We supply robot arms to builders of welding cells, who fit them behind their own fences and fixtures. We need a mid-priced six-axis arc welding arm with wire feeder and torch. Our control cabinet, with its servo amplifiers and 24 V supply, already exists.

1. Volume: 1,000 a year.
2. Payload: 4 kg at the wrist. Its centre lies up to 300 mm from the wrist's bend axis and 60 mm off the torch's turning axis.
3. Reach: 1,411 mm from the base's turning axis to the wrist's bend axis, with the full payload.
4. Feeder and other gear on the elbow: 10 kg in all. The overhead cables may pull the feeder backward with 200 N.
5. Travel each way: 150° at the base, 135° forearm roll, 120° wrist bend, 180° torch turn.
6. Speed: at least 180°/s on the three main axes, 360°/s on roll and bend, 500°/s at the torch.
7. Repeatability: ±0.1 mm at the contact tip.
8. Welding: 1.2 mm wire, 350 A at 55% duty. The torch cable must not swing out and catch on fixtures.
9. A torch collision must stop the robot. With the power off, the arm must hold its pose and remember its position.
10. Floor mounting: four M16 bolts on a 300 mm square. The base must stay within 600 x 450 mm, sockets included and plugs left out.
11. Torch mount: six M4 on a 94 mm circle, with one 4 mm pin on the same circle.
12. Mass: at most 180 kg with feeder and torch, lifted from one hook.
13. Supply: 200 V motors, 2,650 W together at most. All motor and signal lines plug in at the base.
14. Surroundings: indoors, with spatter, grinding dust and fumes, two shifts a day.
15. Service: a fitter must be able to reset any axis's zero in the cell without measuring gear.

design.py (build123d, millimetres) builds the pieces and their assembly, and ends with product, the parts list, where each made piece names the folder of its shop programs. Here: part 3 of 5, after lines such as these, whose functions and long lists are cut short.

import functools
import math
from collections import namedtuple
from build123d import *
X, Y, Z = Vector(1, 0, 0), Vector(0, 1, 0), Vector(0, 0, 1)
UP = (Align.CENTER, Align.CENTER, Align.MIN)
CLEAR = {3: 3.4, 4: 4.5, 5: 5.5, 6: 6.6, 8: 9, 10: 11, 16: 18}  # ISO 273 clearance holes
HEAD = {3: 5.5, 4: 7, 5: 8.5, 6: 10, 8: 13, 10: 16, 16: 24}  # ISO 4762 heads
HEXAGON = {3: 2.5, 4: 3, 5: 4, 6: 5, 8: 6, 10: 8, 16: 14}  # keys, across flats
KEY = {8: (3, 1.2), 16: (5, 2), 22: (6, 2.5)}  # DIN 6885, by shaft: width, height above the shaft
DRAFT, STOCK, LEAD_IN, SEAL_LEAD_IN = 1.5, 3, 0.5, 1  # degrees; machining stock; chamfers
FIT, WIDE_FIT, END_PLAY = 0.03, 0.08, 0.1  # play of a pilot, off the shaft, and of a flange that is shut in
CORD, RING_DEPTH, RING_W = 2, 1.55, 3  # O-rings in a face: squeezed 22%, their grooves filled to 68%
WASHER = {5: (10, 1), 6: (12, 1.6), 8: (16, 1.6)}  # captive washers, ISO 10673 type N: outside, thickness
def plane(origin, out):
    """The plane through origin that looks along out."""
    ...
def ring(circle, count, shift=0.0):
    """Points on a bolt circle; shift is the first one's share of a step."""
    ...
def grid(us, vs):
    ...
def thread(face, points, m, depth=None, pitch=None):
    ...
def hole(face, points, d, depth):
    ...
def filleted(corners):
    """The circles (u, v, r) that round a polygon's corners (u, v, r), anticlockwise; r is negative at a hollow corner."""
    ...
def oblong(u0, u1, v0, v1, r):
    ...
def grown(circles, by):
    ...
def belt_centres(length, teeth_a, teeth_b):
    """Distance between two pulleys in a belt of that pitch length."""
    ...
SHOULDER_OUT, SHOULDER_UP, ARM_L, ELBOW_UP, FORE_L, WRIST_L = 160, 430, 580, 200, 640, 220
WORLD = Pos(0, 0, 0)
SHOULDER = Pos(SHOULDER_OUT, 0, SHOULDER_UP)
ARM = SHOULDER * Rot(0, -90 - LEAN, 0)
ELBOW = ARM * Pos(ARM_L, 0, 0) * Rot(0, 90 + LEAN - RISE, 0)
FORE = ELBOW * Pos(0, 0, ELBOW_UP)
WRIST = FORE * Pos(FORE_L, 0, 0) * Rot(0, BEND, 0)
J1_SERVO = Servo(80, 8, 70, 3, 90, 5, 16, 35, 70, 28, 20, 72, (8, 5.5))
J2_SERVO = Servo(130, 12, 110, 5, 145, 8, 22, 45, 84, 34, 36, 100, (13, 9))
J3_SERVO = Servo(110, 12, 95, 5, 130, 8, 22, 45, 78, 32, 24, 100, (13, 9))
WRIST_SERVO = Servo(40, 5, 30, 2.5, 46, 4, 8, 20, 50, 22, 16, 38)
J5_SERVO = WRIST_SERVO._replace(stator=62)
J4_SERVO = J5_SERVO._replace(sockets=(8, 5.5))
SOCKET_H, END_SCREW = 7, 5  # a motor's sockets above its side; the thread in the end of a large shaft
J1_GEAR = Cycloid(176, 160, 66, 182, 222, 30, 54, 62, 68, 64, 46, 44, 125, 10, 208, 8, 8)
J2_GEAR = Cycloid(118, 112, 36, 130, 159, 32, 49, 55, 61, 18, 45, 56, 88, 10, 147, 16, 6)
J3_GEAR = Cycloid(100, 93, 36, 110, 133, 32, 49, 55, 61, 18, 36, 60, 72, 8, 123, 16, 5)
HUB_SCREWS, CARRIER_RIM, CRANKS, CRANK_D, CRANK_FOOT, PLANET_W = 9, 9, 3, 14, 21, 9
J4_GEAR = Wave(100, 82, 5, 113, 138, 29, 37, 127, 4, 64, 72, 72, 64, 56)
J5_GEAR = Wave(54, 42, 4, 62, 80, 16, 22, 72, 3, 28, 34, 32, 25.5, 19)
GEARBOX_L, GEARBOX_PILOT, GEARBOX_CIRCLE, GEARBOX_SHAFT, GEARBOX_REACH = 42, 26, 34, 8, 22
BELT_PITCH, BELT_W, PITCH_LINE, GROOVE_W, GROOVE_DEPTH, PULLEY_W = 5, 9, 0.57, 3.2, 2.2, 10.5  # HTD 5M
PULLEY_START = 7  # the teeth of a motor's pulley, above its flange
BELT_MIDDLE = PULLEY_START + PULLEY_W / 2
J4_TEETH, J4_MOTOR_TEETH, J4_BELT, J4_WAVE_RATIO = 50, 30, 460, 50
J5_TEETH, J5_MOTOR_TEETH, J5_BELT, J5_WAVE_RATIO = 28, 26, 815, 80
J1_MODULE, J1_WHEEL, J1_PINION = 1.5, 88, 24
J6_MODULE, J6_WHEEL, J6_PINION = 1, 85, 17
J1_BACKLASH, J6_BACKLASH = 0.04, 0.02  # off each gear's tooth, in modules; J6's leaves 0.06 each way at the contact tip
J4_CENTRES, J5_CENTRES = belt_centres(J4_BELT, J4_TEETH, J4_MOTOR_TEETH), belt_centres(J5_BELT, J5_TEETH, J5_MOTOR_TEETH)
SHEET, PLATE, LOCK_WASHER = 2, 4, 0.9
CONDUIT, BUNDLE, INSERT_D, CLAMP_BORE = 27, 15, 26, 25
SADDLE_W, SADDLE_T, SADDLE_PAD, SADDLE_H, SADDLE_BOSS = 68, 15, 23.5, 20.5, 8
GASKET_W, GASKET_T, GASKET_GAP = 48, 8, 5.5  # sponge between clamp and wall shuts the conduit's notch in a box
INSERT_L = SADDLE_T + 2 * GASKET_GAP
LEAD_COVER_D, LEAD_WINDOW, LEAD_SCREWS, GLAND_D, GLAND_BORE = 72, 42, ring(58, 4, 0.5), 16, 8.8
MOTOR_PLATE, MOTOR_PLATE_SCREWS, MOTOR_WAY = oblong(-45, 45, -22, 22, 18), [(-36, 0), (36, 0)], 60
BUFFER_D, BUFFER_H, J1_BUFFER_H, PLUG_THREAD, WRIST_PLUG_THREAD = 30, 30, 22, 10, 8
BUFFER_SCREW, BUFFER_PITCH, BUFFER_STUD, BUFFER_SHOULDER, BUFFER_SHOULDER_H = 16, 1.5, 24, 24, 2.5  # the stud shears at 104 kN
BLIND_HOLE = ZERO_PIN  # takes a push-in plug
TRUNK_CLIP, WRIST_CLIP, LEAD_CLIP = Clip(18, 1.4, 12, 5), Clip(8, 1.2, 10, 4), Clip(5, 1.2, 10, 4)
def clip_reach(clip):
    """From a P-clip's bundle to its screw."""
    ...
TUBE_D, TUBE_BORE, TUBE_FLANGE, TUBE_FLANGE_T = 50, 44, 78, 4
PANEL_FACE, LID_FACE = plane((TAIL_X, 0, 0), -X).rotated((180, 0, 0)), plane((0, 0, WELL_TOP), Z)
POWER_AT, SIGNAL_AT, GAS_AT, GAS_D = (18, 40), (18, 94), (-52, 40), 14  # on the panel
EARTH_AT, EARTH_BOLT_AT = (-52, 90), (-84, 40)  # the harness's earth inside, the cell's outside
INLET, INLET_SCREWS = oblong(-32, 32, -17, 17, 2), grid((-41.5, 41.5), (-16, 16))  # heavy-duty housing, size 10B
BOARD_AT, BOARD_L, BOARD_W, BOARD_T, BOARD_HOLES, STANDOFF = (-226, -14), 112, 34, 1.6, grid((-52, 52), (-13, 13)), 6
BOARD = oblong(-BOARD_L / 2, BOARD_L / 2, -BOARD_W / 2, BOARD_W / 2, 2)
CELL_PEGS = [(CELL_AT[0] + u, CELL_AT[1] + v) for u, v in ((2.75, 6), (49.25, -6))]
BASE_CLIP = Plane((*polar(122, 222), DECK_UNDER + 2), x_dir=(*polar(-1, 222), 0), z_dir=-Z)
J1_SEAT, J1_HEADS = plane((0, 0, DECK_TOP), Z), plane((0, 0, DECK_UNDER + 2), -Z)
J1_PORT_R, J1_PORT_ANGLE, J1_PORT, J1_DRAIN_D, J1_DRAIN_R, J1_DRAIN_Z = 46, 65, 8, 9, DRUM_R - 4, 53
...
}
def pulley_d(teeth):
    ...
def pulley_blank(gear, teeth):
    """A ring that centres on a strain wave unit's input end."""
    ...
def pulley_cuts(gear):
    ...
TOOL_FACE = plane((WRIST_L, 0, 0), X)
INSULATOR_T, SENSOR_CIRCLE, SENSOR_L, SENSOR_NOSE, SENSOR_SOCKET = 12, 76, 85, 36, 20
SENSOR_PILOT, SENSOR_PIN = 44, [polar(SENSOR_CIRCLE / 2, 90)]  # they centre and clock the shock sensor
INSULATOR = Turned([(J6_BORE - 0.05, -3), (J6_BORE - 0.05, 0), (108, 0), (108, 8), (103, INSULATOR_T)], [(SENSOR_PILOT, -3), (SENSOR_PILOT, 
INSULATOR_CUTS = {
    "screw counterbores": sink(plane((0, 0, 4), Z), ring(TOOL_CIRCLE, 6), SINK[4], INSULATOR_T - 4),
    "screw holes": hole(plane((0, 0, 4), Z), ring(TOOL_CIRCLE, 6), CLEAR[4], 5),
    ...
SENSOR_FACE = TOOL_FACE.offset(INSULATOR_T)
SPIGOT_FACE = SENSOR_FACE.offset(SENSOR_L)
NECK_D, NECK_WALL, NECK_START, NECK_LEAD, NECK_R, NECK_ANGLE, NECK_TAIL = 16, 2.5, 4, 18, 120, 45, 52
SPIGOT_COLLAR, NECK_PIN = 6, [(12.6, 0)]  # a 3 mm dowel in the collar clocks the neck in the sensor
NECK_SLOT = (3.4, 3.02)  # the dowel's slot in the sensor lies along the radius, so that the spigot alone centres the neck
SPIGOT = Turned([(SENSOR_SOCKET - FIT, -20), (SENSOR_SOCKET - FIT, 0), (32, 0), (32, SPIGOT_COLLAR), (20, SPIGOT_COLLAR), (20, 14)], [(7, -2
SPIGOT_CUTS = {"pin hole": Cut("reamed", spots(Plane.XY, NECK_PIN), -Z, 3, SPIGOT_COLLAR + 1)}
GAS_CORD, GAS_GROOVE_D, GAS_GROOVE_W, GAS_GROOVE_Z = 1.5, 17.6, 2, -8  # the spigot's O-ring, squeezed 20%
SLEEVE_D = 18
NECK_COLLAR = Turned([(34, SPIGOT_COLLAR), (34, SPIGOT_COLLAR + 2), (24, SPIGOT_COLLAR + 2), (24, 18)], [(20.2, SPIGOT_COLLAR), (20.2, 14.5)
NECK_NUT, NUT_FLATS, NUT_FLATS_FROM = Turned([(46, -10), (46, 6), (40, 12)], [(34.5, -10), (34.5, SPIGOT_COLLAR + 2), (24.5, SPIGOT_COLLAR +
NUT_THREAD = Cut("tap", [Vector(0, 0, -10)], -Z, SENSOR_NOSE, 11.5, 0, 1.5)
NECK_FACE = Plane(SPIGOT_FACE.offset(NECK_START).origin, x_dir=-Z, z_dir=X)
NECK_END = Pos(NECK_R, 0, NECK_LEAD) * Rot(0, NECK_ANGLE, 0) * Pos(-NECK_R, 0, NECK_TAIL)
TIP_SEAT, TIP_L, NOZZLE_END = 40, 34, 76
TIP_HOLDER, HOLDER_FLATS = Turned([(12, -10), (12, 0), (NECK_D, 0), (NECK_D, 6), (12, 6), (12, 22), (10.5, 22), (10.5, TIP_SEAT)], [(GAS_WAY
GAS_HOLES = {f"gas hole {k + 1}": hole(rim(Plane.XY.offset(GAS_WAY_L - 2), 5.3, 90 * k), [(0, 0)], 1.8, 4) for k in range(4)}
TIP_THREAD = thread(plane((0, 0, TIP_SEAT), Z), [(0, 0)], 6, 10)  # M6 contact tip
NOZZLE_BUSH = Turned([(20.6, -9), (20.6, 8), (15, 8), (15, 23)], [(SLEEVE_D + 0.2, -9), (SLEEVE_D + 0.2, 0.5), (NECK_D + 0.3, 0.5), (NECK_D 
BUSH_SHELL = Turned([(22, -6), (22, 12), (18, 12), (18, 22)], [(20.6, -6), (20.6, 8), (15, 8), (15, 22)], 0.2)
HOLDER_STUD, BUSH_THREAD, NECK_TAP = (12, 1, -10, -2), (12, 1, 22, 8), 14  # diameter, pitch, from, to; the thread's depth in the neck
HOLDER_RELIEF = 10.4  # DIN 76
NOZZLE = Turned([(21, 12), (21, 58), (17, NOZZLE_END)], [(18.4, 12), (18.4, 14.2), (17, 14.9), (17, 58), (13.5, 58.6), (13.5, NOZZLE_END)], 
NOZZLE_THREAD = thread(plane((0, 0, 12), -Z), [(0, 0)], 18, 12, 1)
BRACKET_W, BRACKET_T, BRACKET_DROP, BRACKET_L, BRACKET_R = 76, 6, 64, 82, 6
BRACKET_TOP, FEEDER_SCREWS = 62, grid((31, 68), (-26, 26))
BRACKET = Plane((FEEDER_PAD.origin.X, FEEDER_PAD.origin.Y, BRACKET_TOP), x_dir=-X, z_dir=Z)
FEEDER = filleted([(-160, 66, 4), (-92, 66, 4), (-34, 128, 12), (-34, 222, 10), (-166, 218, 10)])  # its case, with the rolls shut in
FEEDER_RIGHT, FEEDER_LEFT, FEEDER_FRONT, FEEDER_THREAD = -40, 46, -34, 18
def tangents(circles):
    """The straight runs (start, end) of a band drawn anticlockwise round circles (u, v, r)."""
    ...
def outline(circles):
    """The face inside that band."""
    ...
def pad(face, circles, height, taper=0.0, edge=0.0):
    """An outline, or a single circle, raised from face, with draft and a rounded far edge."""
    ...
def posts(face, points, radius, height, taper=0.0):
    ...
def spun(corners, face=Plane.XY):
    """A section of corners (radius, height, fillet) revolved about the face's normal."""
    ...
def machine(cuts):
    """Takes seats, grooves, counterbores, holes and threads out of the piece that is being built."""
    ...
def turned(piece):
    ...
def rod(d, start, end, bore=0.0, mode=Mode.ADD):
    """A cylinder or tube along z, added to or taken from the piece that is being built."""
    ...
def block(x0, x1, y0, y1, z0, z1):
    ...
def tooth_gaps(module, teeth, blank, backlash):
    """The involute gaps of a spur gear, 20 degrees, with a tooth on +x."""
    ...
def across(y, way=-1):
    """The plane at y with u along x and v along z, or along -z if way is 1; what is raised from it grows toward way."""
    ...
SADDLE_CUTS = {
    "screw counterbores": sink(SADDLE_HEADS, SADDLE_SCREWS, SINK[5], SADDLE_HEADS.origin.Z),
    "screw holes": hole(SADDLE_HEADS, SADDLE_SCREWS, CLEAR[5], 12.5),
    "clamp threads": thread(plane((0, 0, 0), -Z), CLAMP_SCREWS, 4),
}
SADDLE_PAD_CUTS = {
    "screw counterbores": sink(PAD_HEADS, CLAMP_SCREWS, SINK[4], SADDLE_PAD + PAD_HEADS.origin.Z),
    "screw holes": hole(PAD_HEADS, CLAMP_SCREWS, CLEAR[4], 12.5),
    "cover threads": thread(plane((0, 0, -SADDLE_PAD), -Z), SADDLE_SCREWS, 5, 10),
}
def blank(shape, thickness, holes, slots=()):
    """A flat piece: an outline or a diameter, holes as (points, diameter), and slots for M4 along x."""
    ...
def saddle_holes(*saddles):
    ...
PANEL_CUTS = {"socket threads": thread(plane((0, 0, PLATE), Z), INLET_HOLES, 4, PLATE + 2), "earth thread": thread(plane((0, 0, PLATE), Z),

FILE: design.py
def make_mouth_bush():
    with BuildPart() as bush:
        add(turned(MOUTH_BUSH))
        split(bisect_by=MOUTH_BUSH_FOOT)
        machine(MOUTH_BUSH_CUTS)
    return bush.part


def make_mouth_cover():
    """The torch cable's guide passes through it at a slant."""
    slant, way = SHEET * math.tan(math.radians(MOUTH_SLANT)), GUIDE_D + 1.5
    with BuildPart() as cover:
        with BuildSketch():
            add(outline(MOUTH_COVER))
            with Locations((-slant / 2, 0)):
                SlotOverall(way * MOUTH_STRETCH + slant, way, mode=Mode.SUBTRACT)
            for points, m in ((MOUTH_SCREWS, 4), (MOUTH_BUSH_SCREWS, 3)):
                with Locations(*points):
                    Circle(CLEAR[m] / 2, mode=Mode.SUBTRACT)
        extrude(amount=SHEET)
    return cover.part


def make_turret_box_cover():
    return blank(TURRET_BOX_COVER, SHEET, [(TURRET_BOX_SCREWS + saddle_holes(TURRET_SADDLE), CLEAR[5]), ([SPARE_PORT], GAS_D + 0.4)])


def make_arm_cover():
    return blank(ARM_COVER, SHEET, [(ARM_COVER_SCREWS + saddle_holes(*ARM_SADDLES), CLEAR[5])])


def make_elbow_box_cover():
    return blank(ELBOW_BOX, SHEET, [(ELBOW_BOX_SCREWS + saddle_holes(ELBOW_SADDLE), CLEAR[5])])


GASKET_CORNERS = [(-SADDLE_PAD, -GASKET_W / 2, 2), (SADDLE_H, -GASKET_W / 2, 2), (SADDLE_H, GASKET_W / 2, 2), (-SADDLE_PAD, GASKET_W / 2, 2)]


def make_conduit_gasket():
    return blank(filleted(GASKET_CORNERS), GASKET_T, [([(0, 0)], CLAMP_BORE)])


def make_lead_cover():
    return blank(LEAD_COVER_D, SHEET, [(LEAD_SCREWS, CLEAR[4]), ([(0, 0)], GLAND_D + 0.4)])


def make_belt_cover():
    with BuildPart() as cover:
        with BuildSketch() as crescent:
            Circle(LOBE_R)
            with Locations((-J4_CENTRES, 0)):
                Circle(J4_GEAR.flange / 2 + 1, mode=Mode.SUBTRACT)
            fillet([v for v in crescent.vertices() if abs(v.Y) > 1], 2)
            for points, d in ((BELT_COVER_SCREWS, CLEAR[4]), (BELT_COVER_PLUGS, BLIND_HOLE)):
                with Locations(*points):
                    Circle(d / 2, mode=Mode.SUBTRACT)
        extrude(amount=SHEET)
    return cover.part


def make_wrist_cover():
    shape = [(0, 0, LIMB[0][2]), *oblong(0, CASE_BACK - 1, -53, 53, 3)[1:3]]
    return blank(shape, SHEET, [(LIMB_COVER_SCREWS, CLEAR[4])])


MOTOR_PLATE_CUTS = {"motor threads": thread(plane((0, 0, PLATE), Z), ring(WRIST_SERVO.circle, 4, 0.5), WRIST_SERVO.screw, PLATE + 2)}


def motor_plate(shape):
    with BuildPart() as plate:
        add(blank(shape, PLATE, [([(0, 0)], WRIST_SERVO.pilot + 0.4)], MOTOR_PLATE_SCREWS))
        machine(MOTOR_PLATE_CUTS)
    return plate.part


def make_motor_plate():
    return motor_plate(grown(MOTOR_PLATE, -2))


def make_j4_motor_plate():
    """It shuts the way in which the motor lies off from the belt."""
    return motor_plate(LOBE_BORE - 6)


def make_feeder_bracket():
    """An angle: the feeder stands on z = 0, and the leg lies against the elbow housing at x = 0."""
    with BuildPart() as bracket:
        with BuildSketch(Plane.XZ):
            add(outline(filleted([(0, -BRACKET_DROP, 0), (BRACKET_T, -BRACKET_DROP, 0), (BRACKET_T, -BRACKET_T, BRACKET_R), (BRACKET_L, -BRACKET_T, 0), (BRACKET_L, 0, 0), (0, 0, BRACKET_R + BRACKET_T)])))
        extrude(amount=BRACKET_W / 2, both=True)
        with Locations(*FEEDER_SCREWS):
            Hole(CLEAR[6] / 2, BRACKET_T)
        with Locations(*(Plane((BRACKET_T, u, FEEDER_PAD.origin.Z - v - BRACKET_TOP), z_dir=X) for u, v in FEEDER_PAD_SCREWS)):
            Hole(CLEAR[6] / 2, BRACKET_T)
    return bracket.part


# ---- Turned pieces
def drilled(piece, cuts):
    with BuildPart() as part:
        add(turned(piece))
        machine(cuts)
    return part.part


def keyway(shaft, start, end):
    width, height = KEY[shaft]
    return block(0, shaft / 2 + height + 0.3, -width / 2, width / 2, start, end)


def make_j1_cable_tube():
    return turned(J1_TUBE)


def make_j1_tube_liner():
    return turned(J1_LINER)


def make_j4_cable_tube():
    return turned(J4_TUBE)


def make_j5_cable_tube():
    return turned(J5_TUBE)


def make_j1_wheel():
    with BuildPart() as wheel:
        add(drilled(J1_WHEEL_BLANK, J1_WHEEL_CUTS))
        add(tooth_gaps(J1_MODULE, J1_WHEEL, J1_WHEEL_BLANK, J1_BACKLASH), mode=Mode.SUBTRACT)
    return wheel.part

def make_j1_pinion():
    with BuildPart() as pinion:
        add(turned(J1_PINION_BLANK))
        add(tooth_gaps(J1_MODULE, J1_PINION, J1_PINION_BLANK, J1_BACKLASH), mode=Mode.SUBTRACT)
        add(keyway(J1_SERVO.shaft, 0, 40), mode=Mode.SUBTRACT)
    return pinion.part


def make_j6_wheel():
    with BuildPart() as wheel:
        add(drilled(J6_WHEEL_BLANK, J6_WHEEL_CUTS))
        add(tooth_gaps(J6_MODULE, J6_WHEEL, J6_WHEEL_BLANK, J6_BACKLASH), mode=Mode.SUBTRACT)
    return wheel.part


J6_PINION_CUTS = {"cross hole": hole(plane((7, 0, J6_PIN_Z), X), [(0, 0)], J6_PIN_D, 15)}


def make_j6_pinion():
    with BuildPart() as pinion:
        add(drilled(J6_PINION_BLANK, J6_PINION_CUTS))
        add(tooth_gaps(J6_MODULE, J6_PINION, J6_PINION_BLANK, J6_BACKLASH), mode=Mode.SUBTRACT)
    return pinion.part


def belt_grooves(teeth, start):
    with BuildPart() as grooves:
        with BuildSketch(Plane.XY.offset(start)):
            with PolarLocations(pulley_d(teeth) / 2, teeth):
                SlotOverall(2 * GROOVE_DEPTH, GROOVE_W)
        extrude(amount=PULLEY_W)
    return grooves.part


def ring_pulley(gear, teeth):
    with BuildPart() as pulley:
        add(drilled(pulley_blank(gear, teeth), pulley_cuts(gear)))
        add(belt_grooves(teeth, 0), mode=Mode.SUBTRACT)
    return pulley.part


def make_j4_pulley():
    return ring_pulley(J4_GEAR, J4_TEETH)


def make_j5_pulley():
    return ring_pulley(J5_GEAR, J5_TEETH)


def make_tool_flange():
    return drilled(TOOL_FLANGE, TOOL_FLANGE_CUTS)


def make_bearing_retainer():
    return drilled(RETAINER, RETAINER_CUTS)


def make_torch_insulator():
    return drilled(INSULATOR, INSULATOR_CUTS)


def make_neck_spigot():
    with BuildPart() as spigot:
        add(drilled(SPIGOT, SPIGOT_CUTS))
        rod(SENSOR_SOCKET + 1, GAS_GROOVE_Z, GAS_GROOVE_Z + GAS_GROOVE_W, GAS_GROOVE_D, Mode.SUBTRACT)
    return spigot.part


def spanner_flats(width, start):
    """Takes two flats, from start upward, off the piece that is being built."""
    with Locations((0, 0, start)), GridLocations(width + 10, 0, 2, 1):
        Box(10, width, 20, align=UP, mode=Mode.SUBTRACT)


def make_neck_collar():
    return turned(NECK_COLLAR)


def make_neck_nut():
    with BuildPart() as nut:
        add(drilled(NECK_NUT, {"thread": NUT_THREAD}))
        spanner_flats(NUT_FLATS, NUT_FLATS_FROM)
    return nut.part


def along_neck(d, bore, before=0.0, after=0.0):
    """A tube along the swan neck's line."""
    with BuildPart() as tube:
        with BuildLine(Plane.XZ) as path:
            lead = Line((0, -before), (0, NECK_LEAD))
            bend = JernArc(lead @ 1, lead % 1, NECK_R, -NECK_ANGLE)
            Line(bend @ 1, bend @ 1 + (bend % 1) * (NECK_TAIL + after))
        with BuildSketch(Plane.XY.offset(-before)):
            Circle(d / 2)
            Circle(bore / 2, mode=Mode.SUBTRACT)
        sweep(path=path.line)
    return tube.part


def make_torch_neck():
    with BuildPart() as neck:
        add(along_neck(NECK_D, NECK_D - 2 * NECK_WALL))
        with Locations(NECK_END):
            Hole(HOLDER_STUD[0] / 2, NECK_TAP)
    return neck.part


def make_neck_sleeve():
    return along_neck(SLEEVE_D, NECK_D, NECK_START - SPIGOT.outside[-1][1])


def make_tip_holder():
    with BuildPart() as holder:
        add(drilled(TIP_HOLDER, {"tip thread": TIP_THREAD, **GAS_HOLES}))
        rod(NECK_D, HOLDER_STUD[3], 0, HOLDER_RELIEF, Mode.SUBTRACT)
        spanner_flats(HOLDER_FLATS, -1)
    return holder.part


def make_gas_nozzle():
    return drilled(NOZZLE, {"thread": NOZZLE_THREAD})


def make_battery_board():
    return blank(BOARD, BOARD_T, [(BOARD_HOLES, 3.2), (CELL_PEGS, 2.6)])


# ---- Bought units, drawn to their outer sizes
def servo_sockets(servo):
    """The mouths of a motor's power and encoder sockets."""
    return [Vector(servo.square / 2 + SOCKET_H, 0, -servo.stator - servo.brake / 2), Vector(servo.cap / 2 + SOCKET_H, 0, -servo.stator - servo.brake - servo.encoder / 2)]


def servo_socket(servo, which):
    mouth = servo_sockets(servo)[which]
    shape = [(0, 0, servo.sockets[which])] if servo.sockets else oblong(-7.5, 7.5, -5.5, 5.5, 1)
    return pad(plane(mouth, -X), shape, SOCKET_H + 2)


def servo_section(servo):
    """A motor's square body, relieved at the corners for its screws."""
    clear = servo.circle / 2 / math.sqrt(2) - HEAD[servo.screw] / 2 - 1
    with BuildSketch() as section:
        Rectangle(servo.square, servo.square)
        with GridLocations(2 * clear + 40, 2 * clear + 40, 2, 2):
            RectangleRounded(40, 40, HEAD[servo.screw] / 2 + 1, mode=Mode.SUBTRACT)
    return section.sketch


def make_servo_stator(servo):
    with BuildPart() as stator:
        with BuildSketch() as flange:
            Rectangle(servo.square, servo.square)
            chamfer(flange.vertices(), servo.square / 14)
            with Locations(*ring(servo.circle, 4, 0.5)):
                Circle(CLEAR[servo.screw] / 2, mode=Mode.SUBTRACT)
        extrude(amount=-servo.flange)
        extrude(servo_section(servo), amount=-servo.stator)
        rod(servo.pilot - FIT, 0, servo.pilot_h)
        chamfer(stator.edges().group_by(Axis.Z)[-1], LEAD_IN)
        rod(servo.square * 0.5 + 1, 5 - servo.stator, -servo.flange - 3, mode=Mode.SUBTRACT)
        rod(servo.shaft + 4.06, -servo.stator, servo.pilot_h, mode=Mode.SUBTRACT)
    return stator.part


def make_servo_rotor(servo):
    width, height = KEY[servo.shaft]
    with BuildPart() as rotor:
        rod(servo.shaft, 0, servo.reach)
        chamfer(rotor.edges().group_by(Axis.Z)[-1], LEAD_IN)
        rod(servo.shaft + 4, -servo.stator - servo.brake - 6, 6)
        rod(servo.square * 0.5, 5.2 - servo.stator, -servo.flange - 3.2)
        add(block(0, servo.shaft / 2 + height, -width / 2, width / 2, 8, servo.reach - 2))
        if servo.shaft > 10:
            rod(END_SCREW, servo.reach - 14, servo.reach, mode=Mode.SUBTRACT)
    return rotor.part


def make_servo_brake(servo):
    with BuildPart() as brake:
        extrude(Pos(0, 0, -servo.stator) * servo_section(servo), amount=-servo.brake)
        add(servo_socket(servo, 0))
        rod(servo.shaft + 4.4, -servo.stator - servo.brake, -servo.stator, mode=Mode.SUBTRACT)
    return brake.part


def make_servo_encoder(servo):
    top = -servo.stator - servo.brake
    with BuildPart() as encoder:
        rod(servo.cap, top - servo.encoder, top)
        fillet(encoder.edges().group_by(Axis.Z)[0], servo.cap / 16)
        add(servo_socket(servo, 1))
        rod(servo.shaft + 5, top - 7, top, mode=Mode.SUBTRACT)
    return encoder.part


def crank_spots(gear):
    return ring(gear.sun + gear.planet + 0.2, CRANKS)


def make_cycloid_carrier(gear):
    with BuildPart() as carrier:
        rod(gear.pilot - WIDE_FIT, 0, CARRIER_RIM)
        chamfer(carrier.edges().group_by(Axis.Z)[0], LEAD_IN)
        rod(gear.core, CARRIER_RIM, gear.length - PLANET_W - 0.1)
        rod(gear.core + 6, 20, 44)  # the main bearings' inner rings
        rod(gear.bore, 0, gear.length - 10, mode=Mode.SUBTRACT)
        rod(gear.sun + 0.1, 0, gear.length, mode=Mode.SUBTRACT)
        add(posts(Plane.XY, ring(gear.hub_circle, HUB_SCREWS), gear.hub_screw / 2, 18), mode=Mode.SUBTRACT)
        add(posts(Plane.XY.offset(CRANK_FOOT), crank_spots(gear), CRANK_D / 2, gear.length), mode=Mode.SUBTRACT)
    return carrier.part


def make_hollow_carrier():
    """Between the cranks, grease ways lead from the discs' room and from the bore to its face."""
    with BuildPart() as carrier:
        add(make_cycloid_carrier(J1_GEAR))
        with PolarLocations(J1_PORT_R, CRANKS, J1_PORT_ANGLE):
            Cylinder(J1_PORT / 2, J1_GEAR.length, align=UP, mode=Mode.SUBTRACT)
            Box(J1_PORT_R / 2, J1_PORT - 2, 4, align=(Align.MAX, Align.CENTER, Align.MIN), mode=Mode.SUBTRACT)
    return carrier.part


def make_crankshaft(gear):
    with BuildPart() as crank:
        rod(CRANK_D - 0.05, CRANK_FOOT + 0.1, gear.length)
        rod(gear.planet, gear.length - PLANET_W, gear.length)
    return crank.part


def make_cycloid_case(gear, holes):
    with BuildPart() as case:
        rod(gear.body - FIT, CARRIER_RIM + 0.5, gear.top)
        rod(gear.flange, gear.flange_from, gear.flange_to)
        chamfer(case.edges().group_by(Axis.Z)[-1], LEAD_IN)
        rod(gear.core + 0.08, 0, gear.top, mode=Mode.SUBTRACT)
        rod(gear.flange, gear.flange_to + 1.2, gear.flange_to + 3.8, gear.body - 1.6 * CORD, Mode.SUBTRACT)  # the O-ring's groove
        rod(gear.core + 6.4, 19.95, 44.05, mode=Mode.SUBTRACT)
        with Locations(*ring(gear.case_circle, gear.case_count, 0.5)):
            Cylinder(holes / 2, gear.top, align=UP, mode=Mode.SUBTRACT)
    return case.part


SUN_TOP = SUN_FLANGE_Z + J1_WHEEL_W + SUN_BEARING[2] - 0.5


def make_centre_gear():
    with BuildPart() as sun:
        rod(J1_GEAR.sun, 44, SUN_FLANGE_Z)
        rod(J1_GEAR.sun + 1.9, 44, J1_GEAR.length - 10.1)  # its lower bearing
        rod(SUN_CIRCLE + 14, J1_GEAR.length + 0.2, SUN_FLANGE_Z)
        rod(SUN_BEARING[0], SUN_FLANGE_Z, SUN_TOP)
        chamfer(sun.edges().group_by(Axis.Z)[-1], LEAD_IN)
        rod(TUBE_D + 2, 0, SUN_TOP, mode=Mode.SUBTRACT)
        with Locations(*ring(SUN_CIRCLE + 4, 6)):
            Cylinder(2.5, SUN_FLANGE_Z, align=UP, mode=Mode.SUBTRACT)
    return sun.part


INPUT_GEAR_END = MOTOR_Y - CARRIER_Y + J2_GEAR.length


def make_input_gear():
    with BuildPart() as gear:
        rod(32, 6, J2_SERVO.reach + 6)
        rod(J2_GEAR.sun, 6, INPUT_GEAR_END)
        chamfer(gear.edges().group_by(Axis.Z)[-1], 1)
        rod(J2_SERVO.shaft, 0, J2_SERVO.reach + 0.5, mode=Mode.SUBTRACT)
        rod(CLEAR[END_SCREW], 0, INPUT_GEAR_END, mode=Mode.SUBTRACT)
        add(keyway(J2_SERVO.shaft, 0, J2_SERVO.reach), mode=Mode.SUBTRACT)
    return gear.part


def make_wave_housing(gear):
    with BuildPart() as housing:
        rod(gear.body - FIT, 4, gear.top)
        chamfer(housing.edges().filter_by(GeomType.CIRCLE), 0.8)
        rod(gear.flange, gear.flange_from, gear.flange_to)
        rod(gear.output + 0.05, 0, gear.flange_from - 1.95, mode=Mode.SUBTRACT)
        rod(gear.output + 3.4, 6.95, 11.05, mode=Mode.SUBTRACT)  # the crossed rollers' track
        rod(gear.bore + 5.08, 0, gear.top, mode=Mode.SUBTRACT)
        rod(gear.output - 8, gear.flange_from + 1.9, gear.top - 2.9, mode=Mode.SUBTRACT)
        with Locations(*ring(gear.circle, 12)):
            Cylinder(CLEAR[gear.screw] / 2, gear.top, align=UP, mode=Mode.SUBTRACT)
    return housing.part


def make_wave_output(gear):
    with BuildPart() as output:
        rod(gear.output - FIT, 0, gear.flange_from - 2)
        chamfer(output.edges().group_by(Axis.Z)[0], LEAD_IN)
        rod(gear.output + 3, 7, 11)
        rod(gear.bore + 5.4, 0, gear.top, mode=Mode.SUBTRACT)
        with Locations(*ring(gear.out_circle, 8)):
            Cylinder(gear.out_screw / 2, 2 * gear.out_screw, align=UP, mode=Mode.SUBTRACT)
    return output.part


def make_wave_input(gear):
    with BuildPart() as shaft:
        rod(gear.input - FIT, gear.top + 0.4, gear.length)
        chamfer(shaft.edges().group_by(Axis.Z)[-1], 0.3)
        rod(gear.bore + 5, 2, gear.length)
        rod(gear.output - 8.4, gear.flange_from + 2, gear.top - 3)  # the wave generator
        rod(gear.bore, 0, gear.length, mode=Mode.SUBTRACT)
        with Locations((0, 0, gear.length - 5)), Locations(*ring(gear.in_circle, 6)):
            Cylinder(1.5, 5, align=UP, mode=Mode.SUBTRACT)
    return shaft.part


def make_gearbox_housing():
    with BuildPart() as housing:
        with BuildSketch(Plane.XY.offset(-GEARBOX_L)):
            RectangleRounded(WRIST_SERVO.square, WRIST_SERVO.square, 2)
            with Locations(*ring(WRIST_SERVO.circle, 4, 0.5)):
                Circle(WRIST_SERVO.screw / 2, mode=Mode.SUBTRACT)
        extrude(amount=10)
        rod(WRIST_SERVO.square - 0.2, -GEARBOX_L, 0)
        rod(GEARBOX_PILOT - FIT, 0, 2.5)
        chamfer(housing.edges().group_by(Axis.Z)[-1], LEAD_IN)
        rod(WRIST_SERVO.pilot, -GEARBOX_L, 3 - GEARBOX_L, mode=Mode.SUBTRACT)
        rod(18, -GEARBOX_L, -18, mode=Mode.SUBTRACT)
        rod(28.2, -18.1, -7.9, mode=Mode.SUBTRACT)
        rod(12.06, -9, 3, mode=Mode.SUBTRACT)
        with Locations(*ring(GEARBOX_CIRCLE, 4, 0.5)):
            Hole(1.5, 7)
    return housing.part


def make_gearbox_output():
    with BuildPart() as output:
        rod(GEARBOX_SHAFT, 0, GEARBOX_REACH)
        chamfer(output.edges().group_by(Axis.Z)[-1], LEAD_IN)
        rod(12, -8, 3)
        rod(28, -18, -8)  # the planet carrier
        rod(6.4, -18, -10, mode=Mode.SUBTRACT)
        machine(J6_PINION_CUTS)
    return output.part


def make_gearbox_sun():
    with BuildPart() as sun:
        rod(16, 6, WRIST_SERVO.reach + 3.8)
        rod(6, 6, GEARBOX_L - 10.2)
        rod(WRIST_SERVO.shaft, 0, WRIST_SERVO.reach + 0.5, mode=Mode.SUBTRACT)
        add(keyway(WRIST_SERVO.shaft, 0, WRIST_SERVO.reach), mode=Mode.SUBTRACT)
    return sun.part


SET_SCREW_AT = plane((WRIST_SERVO.shaft / 2 + KEY[WRIST_SERVO.shaft][1] + 6, 0, BELT_MIDDLE), X)


def make_motor_pulley(teeth):
    with BuildPart() as pulley:
        rod(pulley_d(teeth), PULLEY_START, PULLEY_START + PULLEY_W)
        add(belt_grooves(teeth, PULLEY_START), mode=Mode.SUBTRACT)
        rod(pulley_d(teeth) + 4, 6, PULLEY_START)
        rod(pulley_d(teeth) + 4, PULLEY_START + PULLEY_W, PULLEY_START + PULLEY_W + 1)
        rod(WRIST_SERVO.shaft, 0, 30, mode=Mode.SUBTRACT)
        add(keyway(WRIST_SERVO.shaft, 0, 30), mode=Mode.SUBTRACT)
        add(pad(plane((0, 0, BELT_MIDDLE), X), [(0, 0, 2)], 40), mode=Mode.SUBTRACT)
    return pulley.part


def make_belt(length, small, large):
    """Round the motor's pulley at the origin and the reducer's on +x; the teeth show on the free runs."""
    land = [(0, 0, pulley_d(small) / 2 + 0.02), (belt_centres(length, small, large), 0, pulley_d(large) / 2 + 0.02)]
    with BuildPart() as belt:
        with BuildSketch():
            add(outline(grown(land, 1.7)))
            add(outline(land), mode=Mode.SUBTRACT)
            for start, end in tangents(grown(land, -0.5)):
                run = Vector(end) - Vector(start)
                with Locations(*(Vector(start) + run.normalized() * BELT_PITCH * k for k in range(3, int(run.length / BELT_PITCH) - 2))):
                    Circle(1.5)
        extrude(amount=BELT_W / 2, both=True)
    return belt.part


def make_bearing_ring(size, inner):
    """One ring of a bearing; the rolling elements are drawn as a ridge on the inner one."""
    bore, outside, width = size
    r, ridge = (bore + outside) / 4 + (-0.04 if inner else 0.04), width / 4
    rim, way = (bore / 2, 1) if inner else (outside / 2, -1)
    with BuildPart() as bearing:
        with BuildSketch(Plane.XZ):
            track = [(r, 0), (r, width / 2 - ridge), (r + ridge, width / 2), (r, width / 2 + ridge), (r, width)]
            Polygon(*[*track, (rim + way * LEAD_IN, width), (rim, width - LEAD_IN), (rim, LEAD_IN), (rim + way * LEAD_IN, 0)][::way], align=None)
        revolve(axis=Axis.Z)
    return bearing.part


def make_shaft_seal(size):
    inner, outer, width = size[0] / 2, size[1] / 2, size[2]
    with BuildPart() as seal:
        with BuildSketch(Plane.XZ):
            Polygon((inner + 1, 0), (outer, 0), (outer, width), (outer - 1.5, width), (outer - 1.5, 1.5), (inner + 2.6, 1.5), (inner + 2.6, width - 1), (inner + 0.8, width - 1), (inner, width - 2), (inner, width - 3), align=None)
        revolve(axis=Axis.Z)
    return seal.part


def make_o_ring(d, cord=CORD):
    """d is the diameter at the middle of the cord, as fitted."""
    with BuildPart() as o_ring:
        Torus(d / 2, cord / 2)
    return o_ring.part


def make_nose_ring():
    path = outline(NOSE_RING).outer_wire()
    with BuildPart() as o_ring:
        with BuildSketch(Plane(path @ 0, x_dir=Z, z_dir=path % 0)):
            Circle(NOSE_CORD / 2)
        sweep(path=path)
    return o_ring.part


def make_grommet(bore, seat_d):
    with BuildPart() as grommet:
        rod(seat_d + 5, 0, PLATE + GROMMET_LIP, bore)
        rod(seat_d + 1.6, -GROMMET_LIP, 0, bore)
        chamfer(grommet.edges().group_by(Axis.Z)[0].sort_by(SortBy.RADIUS)[-1], 0.8)
        rod(seat_d + 6, 0, PLATE, seat_d, Mode.SUBTRACT)
    return grommet.part


def make_conduit_insert():
    with BuildPart() as insert:
        rod(INSERT_D, -INSERT_L / 2, INSERT_L / 2, BUNDLE)
        fillet(insert.edges().filter_by(GeomType.CIRCLE), 1)
    return insert.part


def make_blind_plug():
    with BuildPart() as plug:
        rod(BLIND_HOLE + 0.3, -4, 0)
        rod(BLIND_HOLE + 2.5, 0, 1)
        chamfer(plug.edges().group_by(Axis.Z)[0] + plug.edges().group_by(Axis.Z)[-1], LEAD_IN)
    return plug.part


def hexagon(across_flats, start, end):
    with BuildPart() as prism:
        with BuildSketch(Plane.XY.offset(start)):
            RegularPolygon(across_flats / 2, 6, major_radius=False)
        extrude(amount=end - start)
    return prism.part


@functools.cache
def make_cap_screw(m, length):
    with BuildPart() as screw:
        rod(m, -length, 0)
        rod(HEAD[m], 0, m)
        chamfer(screw.edges().group_by(Axis.Z)[0] + screw.edges().group_by(Axis.Z)[-1], min(m / 10, 0.6))
        add(hexagon(HEXAGON[m], 0.45 * m, m), mode=Mode.SUBTRACT)
    return screw.part


def make_washer_screw(m, length):
    outside, thickness = WASHER[m]
    with BuildPart() as screw:
        add(Pos(0, 0, thickness) * make_cap_screw(m, length))
        rod(outside, 0, thickness)
    return screw.part


def make_set_screw():
    with BuildPart() as screw:
        rod(4, -6, 0)
        chamfer(screw.edges().group_by(Axis.Z)[0], 0.6)
        add(hexagon(2, -2, 0), mode=Mode.SUBTRACT)
    return screw.part


def make_washer(bore, outside, thickness):
    with BuildPart() as washer:
        rod(outside, 0, thickness, bore)
    return washer.part


def make_pin(d, length):
    with BuildPart() as pin:
        rod(d, 0, length)
        chamfer(pin.edges().filter_by(GeomType.CIRCLE), d / 10)
    return pin.part


def make_grease_plug(d):
    with BuildPart() as plug:
        rod(d, -8, 0)
        chamfer(plug.edges().filter_by(GeomType.CIRCLE), LEAD_IN)
        add(hexagon(d / 2, -4, 0), mode=Mode.SUBTRACT)
    return plug.part


def make_stop_buffer(height):
    with BuildPart() as buffer:
        rod(BUFFER_D, BUFFER_SHOULDER_H, height)
        fillet(buffer.edges().group_by(Axis.Z)[-1], 4)
        rod(BUFFER_SHOULDER, 0, BUFFER_SHOULDER_H)
        rod(BUFFER_SCREW, -BUFFER_STUD, 0)
    return buffer.part


def make_standoff():
    with BuildPart() as standoff:
        add(hexagon(5.5, 0, STANDOFF))
        rod(3, -6, 0)
        rod(3, 1, STANDOFF, mode=Mode.SUBTRACT)
    return standoff.part


def make_p_clip(size):
    """The bundle runs along y above the origin; the screw is on +x."""
    with BuildPart() as clip:
        with BuildSketch(Plane.XZ):
            Rectangle(clip_reach(size) + size.width / 2, 2 * size.wall, align=(Align.MIN, Align.MIN))
            with Locations((0, size.d / 2 + size.wall)):
                Circle(size.d / 2 + size.wall)
                Circle(size.d / 2, mode=Mode.SUBTRACT)
        extrude(amount=size.width / 2, both=True)
        with Locations((clip_reach(size), 0, 2 * size.wall)):
            Hole(size.screw / 2 + 0.2, 2 * size.wall)
    return clip.part


def make_gland():
    """Drawn tightened on its leads."""
    with BuildPart() as gland:
        rod(GLAND_D, -8, 6)
        add([hexagon(19, 0, 3.5), hexagon(19, 5.5, 13)])
        rod(18.5, 13, 23)
        fillet(gland.edges().group_by(Axis.Z)[-1], 4)
        rod(GLAND_BORE, -8, 23, mode=Mode.SUBTRACT)
        rod(10.5, -8, 13, mode=Mode.SUBTRACT)
    return gland.part


INLET_BACK = -16


def make_panel_socket():
    with BuildPart() as socket:
        add(blank(oblong(-46.5, 46.5, -21.5, 21.5, 4), PLATE, [(INLET_SCREWS, CLEAR[4])]))
        add(pad(Plane.XY.offset(INLET_BACK), INLET, -INLET_BACK))
        add(pad(Plane.XY, grown(INLET, 4), 29))
        add(pad(Plane.XY.offset(17), grown(INLET, 0.5), 12), mode=Mode.SUBTRACT)
        add(posts(across(24), grid((-22, 22), (12,)), 3, 48))  # the locking levers' pivots
    return socket.part


def make_gas_inlet():
    with BuildPart() as fitting:
        rod(GAS_D, INLET_BACK, 0)
        rod(GAS_D + 8, 0, 16)
        chamfer(fitting.edges().group_by(Axis.Z)[-1], 2)
        rod(5, INLET_BACK, 16, mode=Mode.SUBTRACT)
    return fitting.part


def make_port_plug():
    with BuildPart() as plug:
        add(hexagon(17, 0, 7))
        rod(GAS_D, -8, 0)
    return plug.part


def make_panel_nut(d):
    with BuildPart() as nut:
        add(hexagon(d + 6, 0, 5))
        rod(d, 0, 5, mode=Mode.SUBTRACT)
    return nut.part


FEEDER_OUTLET = Vector(FEEDER_FRONT + 30, 0, ELBOW_UP)
CABLE_D, CABLE_SOCKET = 19.5, 32  # feeder and shock sensor each clamp the torch cable's jacket in a socket
FEEDER_GAS, FEEDER_SENSOR = Vector(FEEDER_FRONT + 8, -GROMMET_R, ELBOW_UP), Vector(FEEDER_FRONT + 6, 0, ELBOW_UP - GROMMET_R)
FEEDER_WELD, FEEDER_CONTROL = Vector(-144, FEEDER_LEFT + 16, 199), Vector(-52, FEEDER_LEFT + 6, ELBOW_UP)


def make_wire_feeder():
    with BuildPart() as feeder:
        add(pad(across(FEEDER_LEFT), FEEDER, FEEDER_LEFT - FEEDER_RIGHT - 3, 0, 3))
        add(pad(across(FEEDER_RIGHT + 3), filleted([(-150, 76, 5), (-96, 76, 5), (-44, 132, 8), (-44, 212, 6), (-156, 208, 6)]), 3, 0, 1.5))  # the lid over the four rolls
        add(pad(plane((-104, FEEDER_LEFT, 160), Y), [(0, 0, 38)], 78, 0, 6))  # its motor
        add(posts(plane((0, 0, 216), Z), [(-152, -24), (-70, -24)], 11, 24, 4))  # pressure knobs
        add(pad(plane((-160, 0, ELBOW_UP), -X), [(0, 0, 10)], 44, 0, 3))  # wire inlet
        add(pad(plane(FEEDER_OUTLET, -X), [(0, 0, 16)], 34))
        for port, inward, radius in ((FEEDER_WELD, -Y, 14), (FEEDER_GAS, -X, 7), (FEEDER_CONTROL, -Y, 9), (FEEDER_SENSOR, -X, 5.5)):
            add(pad(plane(port, inward), [(0, 0, radius)], 20))
        add(pad(plane(FEEDER_WELD, -Y), [(0, 0, 6.5)], 22), mode=Mode.SUBTRACT)  # takes a 50-70 welding plug, IEC 60974-12
        add(pad(plane(FEEDER_OUTLET, -X), [(0, 0, CABLE_D / 2)], CABLE_SOCKET), mode=Mode.SUBTRACT)
        add(posts(BRACKET.offset(PLATE), FEEDER_SCREWS, 3, FEEDER_THREAD), mode=Mode.SUBTRACT)
    return feeder.part


def make_feeder_insulator():
    return blank(oblong(12, BRACKET_L, -BRACKET_W / 2, BRACKET_W / 2, 3), PLATE, [(FEEDER_SCREWS, CLEAR[6])])


SENSOR_INLET = -22


def make_shock_sensor():
    pilot = (SENSOR_PILOT - FIT) / 2
    with BuildPart() as sensor:
        side = [(13, SENSOR_INLET, 1), (13, -5, 0), (pilot, -5, 1), (pilot, 0, 0), (43, 0, 0), (43, 5, 1), (33, 5, 0), (32, 20, 3), (34, 28, 3), (34, 42, 6), (25, SENSOR_L - 12, 2), (SENSOR_NOSE / 2, SENSOR_L - 12, 0), (SENSOR_NOSE / 2, SENSOR_L, 0)]
        add(spun([(3.5, SENSOR_INLET, 0), *side, (3.5, SENSOR_L, 0)]))
        rod(SENSOR_SOCKET, SENSOR_L - 21, SENSOR_L, mode=Mode.SUBTRACT)
        rod(CABLE_D, SENSOR_INLET, SENSOR_INLET + CABLE_SOCKET, mode=Mode.SUBTRACT)
        with BuildSketch(Plane.XY.offset(SENSOR_L)):
            with Locations(*NECK_PIN):
                SlotOverall(*NECK_SLOT)
        extrude(amount=-5, mode=Mode.SUBTRACT)
        add(posts(Plane.XY, SENSOR_PIN, 2, 5), mode=Mode.SUBTRACT)
        add(posts(Plane.XY, ring(SENSOR_CIRCLE, 4, 0.5), CLEAR[4] / 2, 5), mode=Mode.SUBTRACT)
    return sensor.part


def make_nozzle_bush():
    return turned(NOZZLE_BUSH)


def make_bush_shell():
    return turned(BUSH_SHELL)


def make_contact_tip():
    return spun([(0.7, -8, 0), (3, -8, 0), (3, 0, 0), (4, 0, 0), (4, TIP_L - 10, 0), (2.5, TIP_L, 1), (0.7, TIP_L, 0)])


def make_neck_liner():
    behind = NECK_START - SPIGOT.outside[0][1]
    with BuildPart() as liner:
        add(along_neck(4, 1.8, behind, TIP_SEAT - 8))
        add(block(-5, 5, -1.9, 1.9, -behind - 0.9, -behind))  # its lugs, shut in between the spigot and the sensor; the gas passes beside them
        rod(1.8, -behind - 1, -behind, mode=Mode.SUBTRACT)
    return liner.part


# ---- Where the pieces lie
def at(frame, face, offset=0.0):
    return frame * face.offset(offset).location


def over(frame, cut, grip=0.0):
    """The places of what is screwed into or through a cut, grip above it."""
    return [frame * Plane(spot + cut.out * grip, z_dir=cut.out).location for spot in cut.spots]


def on_circle(frame, points, z, way=1):
    return [frame * plane((*p, z), Z * way).location for p in points]


def motor_screws(frame, servo):
    return on_circle(frame, ring(servo.circle, 4, 0.5), -servo.flange, -1)


J1_UNIT, J2_UNIT, J3_UNIT = at(WORLD, J1_SEAT), at(SHOULDER, across(CARRIER_Y)), at(ELBOW, across(CARRIER_Y))
J2_CASE, J3_CASE = (at(ARM, plane((x, CARRIER_Y, 0), -Y)) for x in (0, ARM_L))
CRANKSHAFTS = {k: on_circle(unit, crank_spots(gear), 0) for k, unit, gear in ((1, J1_UNIT, J1_GEAR), (2, J2_UNIT, J2_GEAR), (3, J3_UNIT, J3_GEAR))}
J4_UNIT, J5_UNIT = at(FORE, plane((J4_OUTPUT_X, 0, 0), -X)), at(FORE, plane((FORE_L, J5_OUTPUT_Y, 0), -Y))
J5_OUTPUT, GEARBOX, J6_UNIT = at(WRIST, across(J5_OUTPUT_Y)), at(WRIST, J6_GEARBOX), at(WRIST, J6_SEAT)
MOTOR = {1: at(WORLD, J1_MOTOR), 2: at(WORLD, J2_MOTOR), 3: at(ELBOW, Plane((0, MOTOR_Y, 0), x_dir=Z, z_dir=-Y)), 4: at(ELBOW, J4_MOTOR), 5: at(FORE, J5_MOTOR), 6: GEARBOX * Pos(0, 0, -GEARBOX_L)}
SERVO = {1: J1_SERVO, 2: J2_SERVO, 3: J3_SERVO, 4: J4_SERVO, 5: J5_SERVO, 6: WRIST_SERVO}
MOTOR_PLATES = [at(ELBOW, J4_PLATE), MOTOR[5]]
J1_SUN = J1_UNIT * Rot(0, 0, 180 / J1_WHEEL)  # turned until a gap meets the pinion's tooth
J1_WHEEL_AT, J6_PINION_AT = J1_SUN * Pos(0, 0, SUN_FLANGE_Z), GEARBOX * Rot(0, 0, -90)
J4_PULLEY_AT, J5_PULLEY_AT = J4_UNIT * Pos(0, 0, J4_GEAR.length), J5_UNIT * Pos(0, 0, J5_GEAR.length)

PANEL_AT, NOSE_AT, RETAINER_AT = at(WORLD, PANEL_FACE), at(WRIST, CASE_FRONT_FACE), at(WRIST, CASE_FRONT_FACE, NOSE_T + NIP)
TOOL, SENSOR_AT, SPIGOT_AT, NECK_AT = (at(WRIST, face) for face in (TOOL_FACE, SENSOR_FACE, SPIGOT_FACE, NECK_FACE))
PORT_AT = at(WORLD, TURRET_BOX_FACE, SHEET) * Pos(*SPARE_PORT)
SADDLES = [at(frame, face, SADDLE_PAD) for frame, face in ((WORLD, TURRET_SADDLE), *((ARM, face) for face in ARM_SADDLES), (ELBOW, ELBOW_SADDLE))]
INSERTS = [at(place, Plane((0, 0, 0), x_dir=Z, z_dir=X)) for place in SADDLES]
GASKETS = [place * Pos(0, 0, (side * (SADDLE_T + GASKET_GAP) - GASKET_T) / 2) for place, side in ((INSERTS[0], 1), (INSERTS[-1], -1))]
LEAD_COVERS = [at(WORLD, HORN_WINDOW), at(ELBOW, ELBOW_WINDOW)]
TRUNK_CLIPS, WRIST_CLIPS, LEAD_CLIPS = [at(WORLD, BASE_CLIP), at(WORLD, TURRET_CLIP)], [at(ELBOW, ELBOW_CLIP), at(FORE, FORE_CLIP)], [at(FORE, TIP_CLIP), at(WRIST, LIMB_CLIP), at(FORE, RELAY_CLIP)]
CLIPS = {"Trunk clip": (TRUNK_CLIP, TRUNK_CLIPS), "Wrist clip": (WRIST_CLIP, WRIST_CLIPS), "Lead clip": (LEAD_CLIP, LEAD_CLIPS)}
GREASE_PLUGS = over(WORLD, TURRET_CUTS["J1 grease plug threads"]) + over(ARM, ARM_CUTS["J2 grease plug thread"]) + over(ARM, ARM_CUTS["J3 grease plug thread"])
DRAIN_PLUGS = over(WORLD, TURRET_CUTS["J2 drain thread"], -1) + over(ELBOW, ELBOW_CUTS["J3 drain thread"], -1) + over(WORLD, BASE_CUTS["J1 drain thread"], -1)
BLIND_PLUGS = over(WORLD, TURRET_CUTS["J1 zero hole"]) + on_circle(at(ELBOW, BELT_COVER_FACE), BELT_COVER_PLUGS, SHEET) + over(at(FORE, FORE_COVER_FACE), FORE_COVER_CUTS["sight holes"])
WRIST_PLUGS = over(WRIST, WRIST_CUTS["grease plug threads"])
BACK_AT = at(ELBOW, BACK_FACE)
EARTHS = on_circle(PANEL_AT, [EARTH_AT], 0, -1) + [at(ARM, ARM_EARTH), *(at(FORE, face) for face in FORE_EARTHS), at(WRIST, WRIST_EARTH)]
FACE_RINGS = {
    "J1 tube ring": (WORLD, BASE_CUTS["cable tube groove"]),
    "J1 carrier ring": (WORLD, BASE_CUTS["J1 carrier groove"]),
    "J1 motor ring": (WORLD, TURRET_CUTS["J1 motor groove"]),
    "J2 carrier ring": (WORLD, TURRET_CUTS["J2 carrier groove"]),
    "J2 motor ring": (WORLD, TURRET_CUTS["J2 motor groove"]),
    "J3 carrier ring": (ELBOW, ELBOW_CUTS["J3 carrier groove"]),
    "J3 motor ring": (ELBOW, ELBOW_CUTS["J3 motor groove"]),
}


def clip_screws(name):
    size, places = CLIPS[name]
    return size.screw, 10, [place * Pos(clip_reach(size), 0, 2 * size.wall) for place in places]


# Cap screws, ISO 4762, class 12.9, set with thread locker in metal: thread, length, places
SCREWS = {
    "J1 hub screw": (10, 30, over(WORLD, BASE_CUTS["J1 hub screw holes"])),
    "Panel screw": (5, 12, over(WORLD, BASE_CUTS["panel threads"], PLATE)),
    "Socket screw": (4, 8, over(PANEL_AT, PANEL_CUTS["socket threads"], PLATE)),
    "Earth screw": (4, 6, [place * Pos(0, 0, LOCK_WASHER) for place in EARTHS]),
    "Earth bolt": (6, 14, over(WORLD, BASE_CUTS["earth bolt thread"], PLATE)),
    "Bottom cover screw": (5, 10, over(WORLD, BASE_CUTS["bottom cover threads"], SHEET)),
    "Lid screw": (5, 10, over(WORLD, BASE_CUTS["lid threads"], SHEET)),
    "Board screw": (3, 6, over(WORLD, BASE_CUTS["standoff threads"], STANDOFF + BOARD_T)),
    "Trunk clip screw": clip_screws("Trunk clip"),
    "Wrist clip screw": clip_screws("Wrist clip"),
    "Lead clip screw": clip_screws("Lead clip"),
    "J1 case screw": (8, 40, over(WORLD, TURRET_CUTS["J1 case threads"], J1_GEAR.flange_to - J1_GEAR.flange_from)),
    "J1 wheel screw": (5, 12, over(J1_WHEEL_AT, J1_WHEEL_CUTS["screw holes"])),
    "J1 pinion screw": (END_SCREW, 12, [MOTOR[1] * Pos(0, 0, J1_PINION_BLANK.outside[-1][1] + 1.5)]),
    "J1 motor screw": (5, 16, motor_screws(MOTOR[1], J1_SERVO)),
    "Hood screw": (5, 12, over(WORLD, TURRET_CUTS["hood threads"], HOOD_LUG_T)),
    "Turret box screw": (5, 10, over(WORLD, TURRET_CUTS["box cover threads"], SHEET)),
    "Saddle screw": (5, 20, [screw for place in SADDLES for screw in over(place, SADDLE_CUTS["screw holes"])]),
    "Clamp screw": (4, 20, [screw for place in SADDLES for screw in over(place, SADDLE_PAD_CUTS["screw holes"])]),
    "Pad screw": (5, 10, [screw for place in SADDLES for screw in over(place, SADDLE_PAD_CUTS["cover threads"], SHEET)]),
    "Horn cover screw": (4, 10, over(WORLD, TURRET_CUTS["lead cover threads"], SHEET)),
    "J2 hub screw": (10, 25, over(WORLD, TURRET_CUTS["J2 hub screw holes"])),
    "J2 case screw": (J2_GEAR.case_screw, 25, over(ARM, ARM_CUTS["J2 case screw counterbores"])),
    "J2 motor screw": (8, 25, motor_screws(MOTOR[2], J2_SERVO)),
    "Input gear screw": (END_SCREW, 55, [MOTOR[k] * Pos(0, 0, INPUT_GEAR_END) for k in (2, 3)]),
    "Arm cover screw": (5, 10, over(ARM, ARM_CUTS["cover threads"], SHEET)),
    "J3 hub screw": (J3_GEAR.hub_screw, 25, over(ELBOW, ELBOW_CUTS["J3 hub screw holes"])),
    "J3 case screw": (J3_GEAR.case_screw, 25, over(ARM, ARM_CUTS["J3 case screw counterbores"])),
    "J3 motor screw": (8, 25, motor_screws(MOTOR[3], J3_SERVO)),
    "Elbow box screw": (5, 10, over(ELBOW, ELBOW_CUTS["box cover threads"], SHEET)),
    "Elbow cover screw": (4, 10, over(ELBOW, ELBOW_CUTS["lead cover threads"], SHEET)),
    "J4 reducer screw": (4, 16, over(ELBOW, ELBOW_CUTS["J4 reducer threads"], J4_GEAR.flange_to - J4_GEAR.flange_from)),
    "J4 pulley screw": (3, 10, over(J4_PULLEY_AT, pulley_cuts(J4_GEAR)["screw holes"])),
    "J4 motor screw": (4, 10, motor_screws(MOTOR[4], WRIST_SERVO)),
    "J4 plate screw": (4, 12, over(ELBOW, ELBOW_CUTS["J4 motor plate threads"], PLATE)),
    "Belt cover screw": (4, 10, over(ELBOW, ELBOW_CUTS["belt cover threads"], SHEET)),
    "Back cover screw": (4, 12, over(ELBOW, ELBOW_CUTS["back cover threads"], PLATE)),
    "Mouth cover screw": (4, 8, over(FORE, FORE_CUTS["mouth cover threads"], SHEET)),
    "Mouth bush screw": (3, 10, over(at(FORE, MOUTH_AXIS), MOUTH_BUSH_CUTS["threads"], SHEET)),
    "Bracket screw": (6, 16, over(ELBOW, ELBOW_CUTS["feeder bracket threads"], BRACKET_T)),
    "Feeder screw": (6, 25, on_circle(at(ELBOW, BRACKET), FEEDER_SCREWS, -BRACKET_T, -1)),
    "J4 output screw": (5, 20, on_circle(at(FORE, ROOT_HEADS), ring(J4_GEAR.out_circle, 8), 0)),
    "J5 reducer screw": (3, 12, over(FORE, FORE_CUTS["J5 reducer threads"], J5_GEAR.flange_to - J5_GEAR.flange_from)),
    "J5 pulley screw": (3, 10, over(J5_PULLEY_AT, pulley_cuts(J5_GEAR)["screw holes"])),
    "J5 motor screw": (4, 10, motor_screws(MOTOR[5], WRIST_SERVO)),
    "J5 plate screw": (4, 12, over(FORE, FORE_CUTS["J5 motor plate threads"], PLATE)),
    "Forearm cover screw": (4, 12, over(at(FORE, FORE_COVER_FACE), FORE_COVER_CUTS["screw holes"])),
    "J5 output screw": (4, 10, over(WRIST, WRIST_CUTS["J5 output screw counterbores"])),
    "J6 motor screw": (4, 12, motor_screws(MOTOR[6], WRIST_SERVO)),
    "Gearbox screw": (3, 10, over(WRIST, WRIST_CUTS["gearbox screw holes"])),
    "Nose screw": (5, 20, over(NOSE_AT, NOSE_CUTS["screw holes"])),
    "Long retainer screw": (3, 30, on_circle(RETAINER_AT, NOSE_THROUGH, 4)),
    "Short retainer screw": (3, 10, on_circle(RETAINER_AT, RETAINER_SCREWS[3:5], 4)),
    "Wrist cover screw": (4, 10, over(WRIST, WRIST_CUTS["cover threads"], SHEET)),
    "Flange screw": (4, 25, over(J6_UNIT, TOOL_FLANGE_CUTS["clamp screw holes"])),
    "Insulator screw": (4, 12, over(TOOL, INSULATOR_CUTS["screw holes"])),
    "Sensor screw": (4, 14, over(TOOL, INSULATOR_CUTS["sensor threads"], 5)),
}
# These have a captive washer. On the aluminium it brings the pressure under the reducers' screws down to 175 MPa
WITH_WASHER = ("J2 case screw", "J3 case screw", "J3 hub screw", "Earth bolt")


def put(places, piece):
    return [place * piece for place in places]


def screws(name):
    m, length, places = SCREWS[name]
    return put(places, (make_washer_screw if name in WITH_WASHER else make_cap_screw)(m, length))


def face_ring(name):
    frame, cut = FACE_RINGS[name]
    return over(frame, cut, -RING_DEPTH / 2)[0] * make_o_ring(cut.d)


def case_ring(frame, gear):
    return frame * Pos(0, 0, gear.flange_to + 2.5) * make_o_ring(gear.body - 0.6 * CORD)


def named(*names):
    """Copies by name: all of a screw's, the one that is numbered, or a piece's first."""
    copies = []
    for name in names:
        if name in SCREWS:
            copies += several(name, len(SCREWS[name][-1]))
        else:
            copies.append(name if name[-1].isdigit() else f"{name}-1")
    return copies


def several(name, count):
    return [f"{name}-{k + 1}" for k in range(count)]


def point(frame, *local):
    return [round(v, 3) for v in (frame * Pos(Vector(*local))).position]


def way(frame, direction):
    return [round(v, 6) for v in (frame * Pos(direction)).position - frame.position]


# The drives stand in a cabinet of their own, so their lines end at the base's panel.
#   200 V from six servo amplifiers, power socket pins 1-36: U, V, W and PE of J1 (4.4 A), J2 (7.6 A), J3 (3.8 A), J4 and J5 (1.6 A), J6 (1.1 A),
#     three times that for seconds, and a 24 V pair from each amplifier's brake output (0.3 to 0.8 A).
#   Earth: the cell's conductor on the bolt beside the sockets; each motor's PE to the link that carries it;
#     power pins 37-39 to bonding screws on panel, lower arm and forearm, and a wire from the forearm on to the wrist.
#   5 V, 0.6 A, signal socket pins 1-2: fused on the battery board, which feeds the six encoders and backs them up with 3.6 V; pin 3 reports the cell.
#     Each encoder has one screened cable for its supply and its RS-485 pair; pins 4-21 take pair and screen, which the cabinet earths.
#   24 V from the welding supply, signal socket pins 22-25: feeder motor (3.3 A) and gas valve (0.3 A). The gas hose runs beside them.
#   Stop circuit: the stop buttons' two channels stay in the cabinet; they cut the amplifiers' supply, and the spring brakes close.
#   Shock sensor, pins 26-30: two break contacts and a screen, in a cable and plug of their own, to an isolated two-channel input of the
#     cabinet (24 V, 10 mA), whose test pulses find a short or a foreign voltage. It stops drives and arc, and is no part of the stop circuit.
#     After a crash the pendant's release key, held with the enabling switch, overrides this input alone, to jog clear at teaching speed.
#   Welding current, 350 A at 55% duty or 260 A without end, stays out of the arm's harness: the welding supply's lead hangs from
#     the cell's boom with the wire's conduit, and plugs into the feeder. It goes on in the torch cable, and returns from the work.
def wire_end(on, by, frame, spot, out, row=None, **more):
    return {"on": on, "by": by, "at": point(frame, spot), "out": way(frame, out), **({"row": way(frame, row)} if row else {}), **more}


def motor_parts(k, kinds=("stator", "brake", "encoder")):
    return [f"J{k} {kind}-1" if k < 6 else f"Wrist {kind}-1" for kind in kinds]


def motor_ends(k):
    """J1's sealed plugs are angled. The leads of J2, J3 and J4 pass a gland into the open, so theirs go on afterwards."""
    small, large = ("M12 power 6", "M8 6"), ("M17 6", "M12 8")
    plugs = {1: small, 2: large, 3: large, 4: small}.get(k, ("Micro-Fit 2x3", "Nano-Fit 2x3"))
    ends = zip(("power", "encoder"), motor_parts(k, ("brake", "encoder")), plugs, servo_sockets(SERVO[k]))
    kind = {"row": Z, "exit": way(WORLD, -Y)} if k == 1 else {"row": Y, "fitted_in_place": k in (2, 3, 4)}
    return {f"{name}{k}": wire_end(copy, plug, MOTOR[k], mouth, X, **kind) for name, copy, plug, mouth in ends}


def relay_ends(names, mates, out):
    """One side of the two plugs in the forearm at which the wrist's leads part."""
    pairs = zip(names, mates, ("Micro-Fit 2x3", "Nano-Fit 2x3"), RELAY_AT)
    return {name: wire_end("Forearm-1", plug, FORE, spot, out, Z, mates=mate) for name, mate, plug, spot in pairs}


def clip_hold(name, k):
    size, places = CLIPS[name]
    return {"by": f"{name}-{k}", "at": point(places[k - 1], 0, 0, size.d / 2 + size.wall), "along": way(places[k - 1], Y)}


def breakout(frame, spot, along):
    return {"at": point(frame, spot), "along": way(frame, Vector(along).normalized())}


def led(frame, *local):
    return [point(frame, p) for p in local]


def run(*via, cover="sleeve"):
    return {"via": list(via), "cover": cover}


def motor_wires(k, size, amps, brake_size, brake_amps):
    cores = [("U", f"{size} PTFE red", amps), ("V", f"{size} PTFE white", amps), ("W", f"{size} PTFE black", amps), ("PE", f"{size} PTFE green-yellow", 0)]
    cores += [("BRAKE+", f"{brake_size} PTFE yellow", brake_amps), ("BRAKE-", f"{brake_size} PTFE blue", brake_amps)]
    return [[net if net == "PE" else f"J{k}_{net}", f"power.{6 * (k - 1) + pin}", f"power{k}.{pin}", wire, load] for pin, (net, wire, load) in enumerate(cores, 1)]


def encoder_cores(k):
    return [("+5V", "orange", 0.1), ("GND", "grey", 0.1), ("VBAT", "violet", 0.01), (f"J{k}_DATA+", "white", 0.02), (f"J{k}_DATA-", "blue", 0.02), (f"J{k}_SCREEN", "black", 0)]


def encoder_cable(k, start, first=0):
    """Five cores and the screen's drain wire."""
    cores = [[net, str(first + pin), str(pin), colour, amps] for pin, (net, colour, amps) in enumerate(encoder_cores(k), 1)]
    return {"kind": "6x0.14 screened twisted robot cable", "d": 3.8, "from": start, "to": f"encoder{k}", "cores": cores}


def encoder_tails(k):
    """Behind the panel the jacket ends: the supply goes to the board, pair and drain wire to the socket."""
    pins = [f"encoders.{3 * k - 2 + n}" for n in range(3)] + [f"signal.{3 * k + 1 + n}" for n in range(3)]
    return [[net, pin, f"jackets.{6 * (k - 1) + n}", f"AWG26 PTFE {colour}", amps] for n, (pin, (net, colour, amps)) in enumerate(zip(pins, encoder_cores(k)), 1)]


def sensor_cable(start, first, end, last):
    """A twisted pair for each of the shock sensor's contacts, and the screen's drain wire, from those pins on."""
    cores = [("SHOCK1_OUT", "brown", 0.01), ("SHOCK1_IN", "white", 0.01), ("SHOCK2_OUT", "blue", 0.01), ("SHOCK2_IN", "grey", 0.01), ("SHOCK_SCREEN", "black", 0)]
    return {"kind": "4x0.14 screened twisted robot cable with drain wire", "d": 3.4, "from": start, "to": end, "cores": [[net, str(first + k), str(last + k), colour, amps] for k, (net, colour, amps) in enumerate(cores)]}


def earth_end(k, frame, face, out):
    return wire_end(f"Earth screw-{k}", "ring M4", frame, face.origin, out, face.z_dir)


MOTOR_LOADS = {1: ("AWG20", 4.4, "AWG22", 0.4), 2: ("AWG16", 7.6, "AWG24", 0.8), 3: ("AWG20", 3.8, "AWG24", 0.8), 4: ("AWG22", 1.6, "AWG22", 0.3), 5: ("AWG22", 1.6, "AWG26", 0.3), 6: ("AWG24", 1.1, "AWG26", 0.3)}
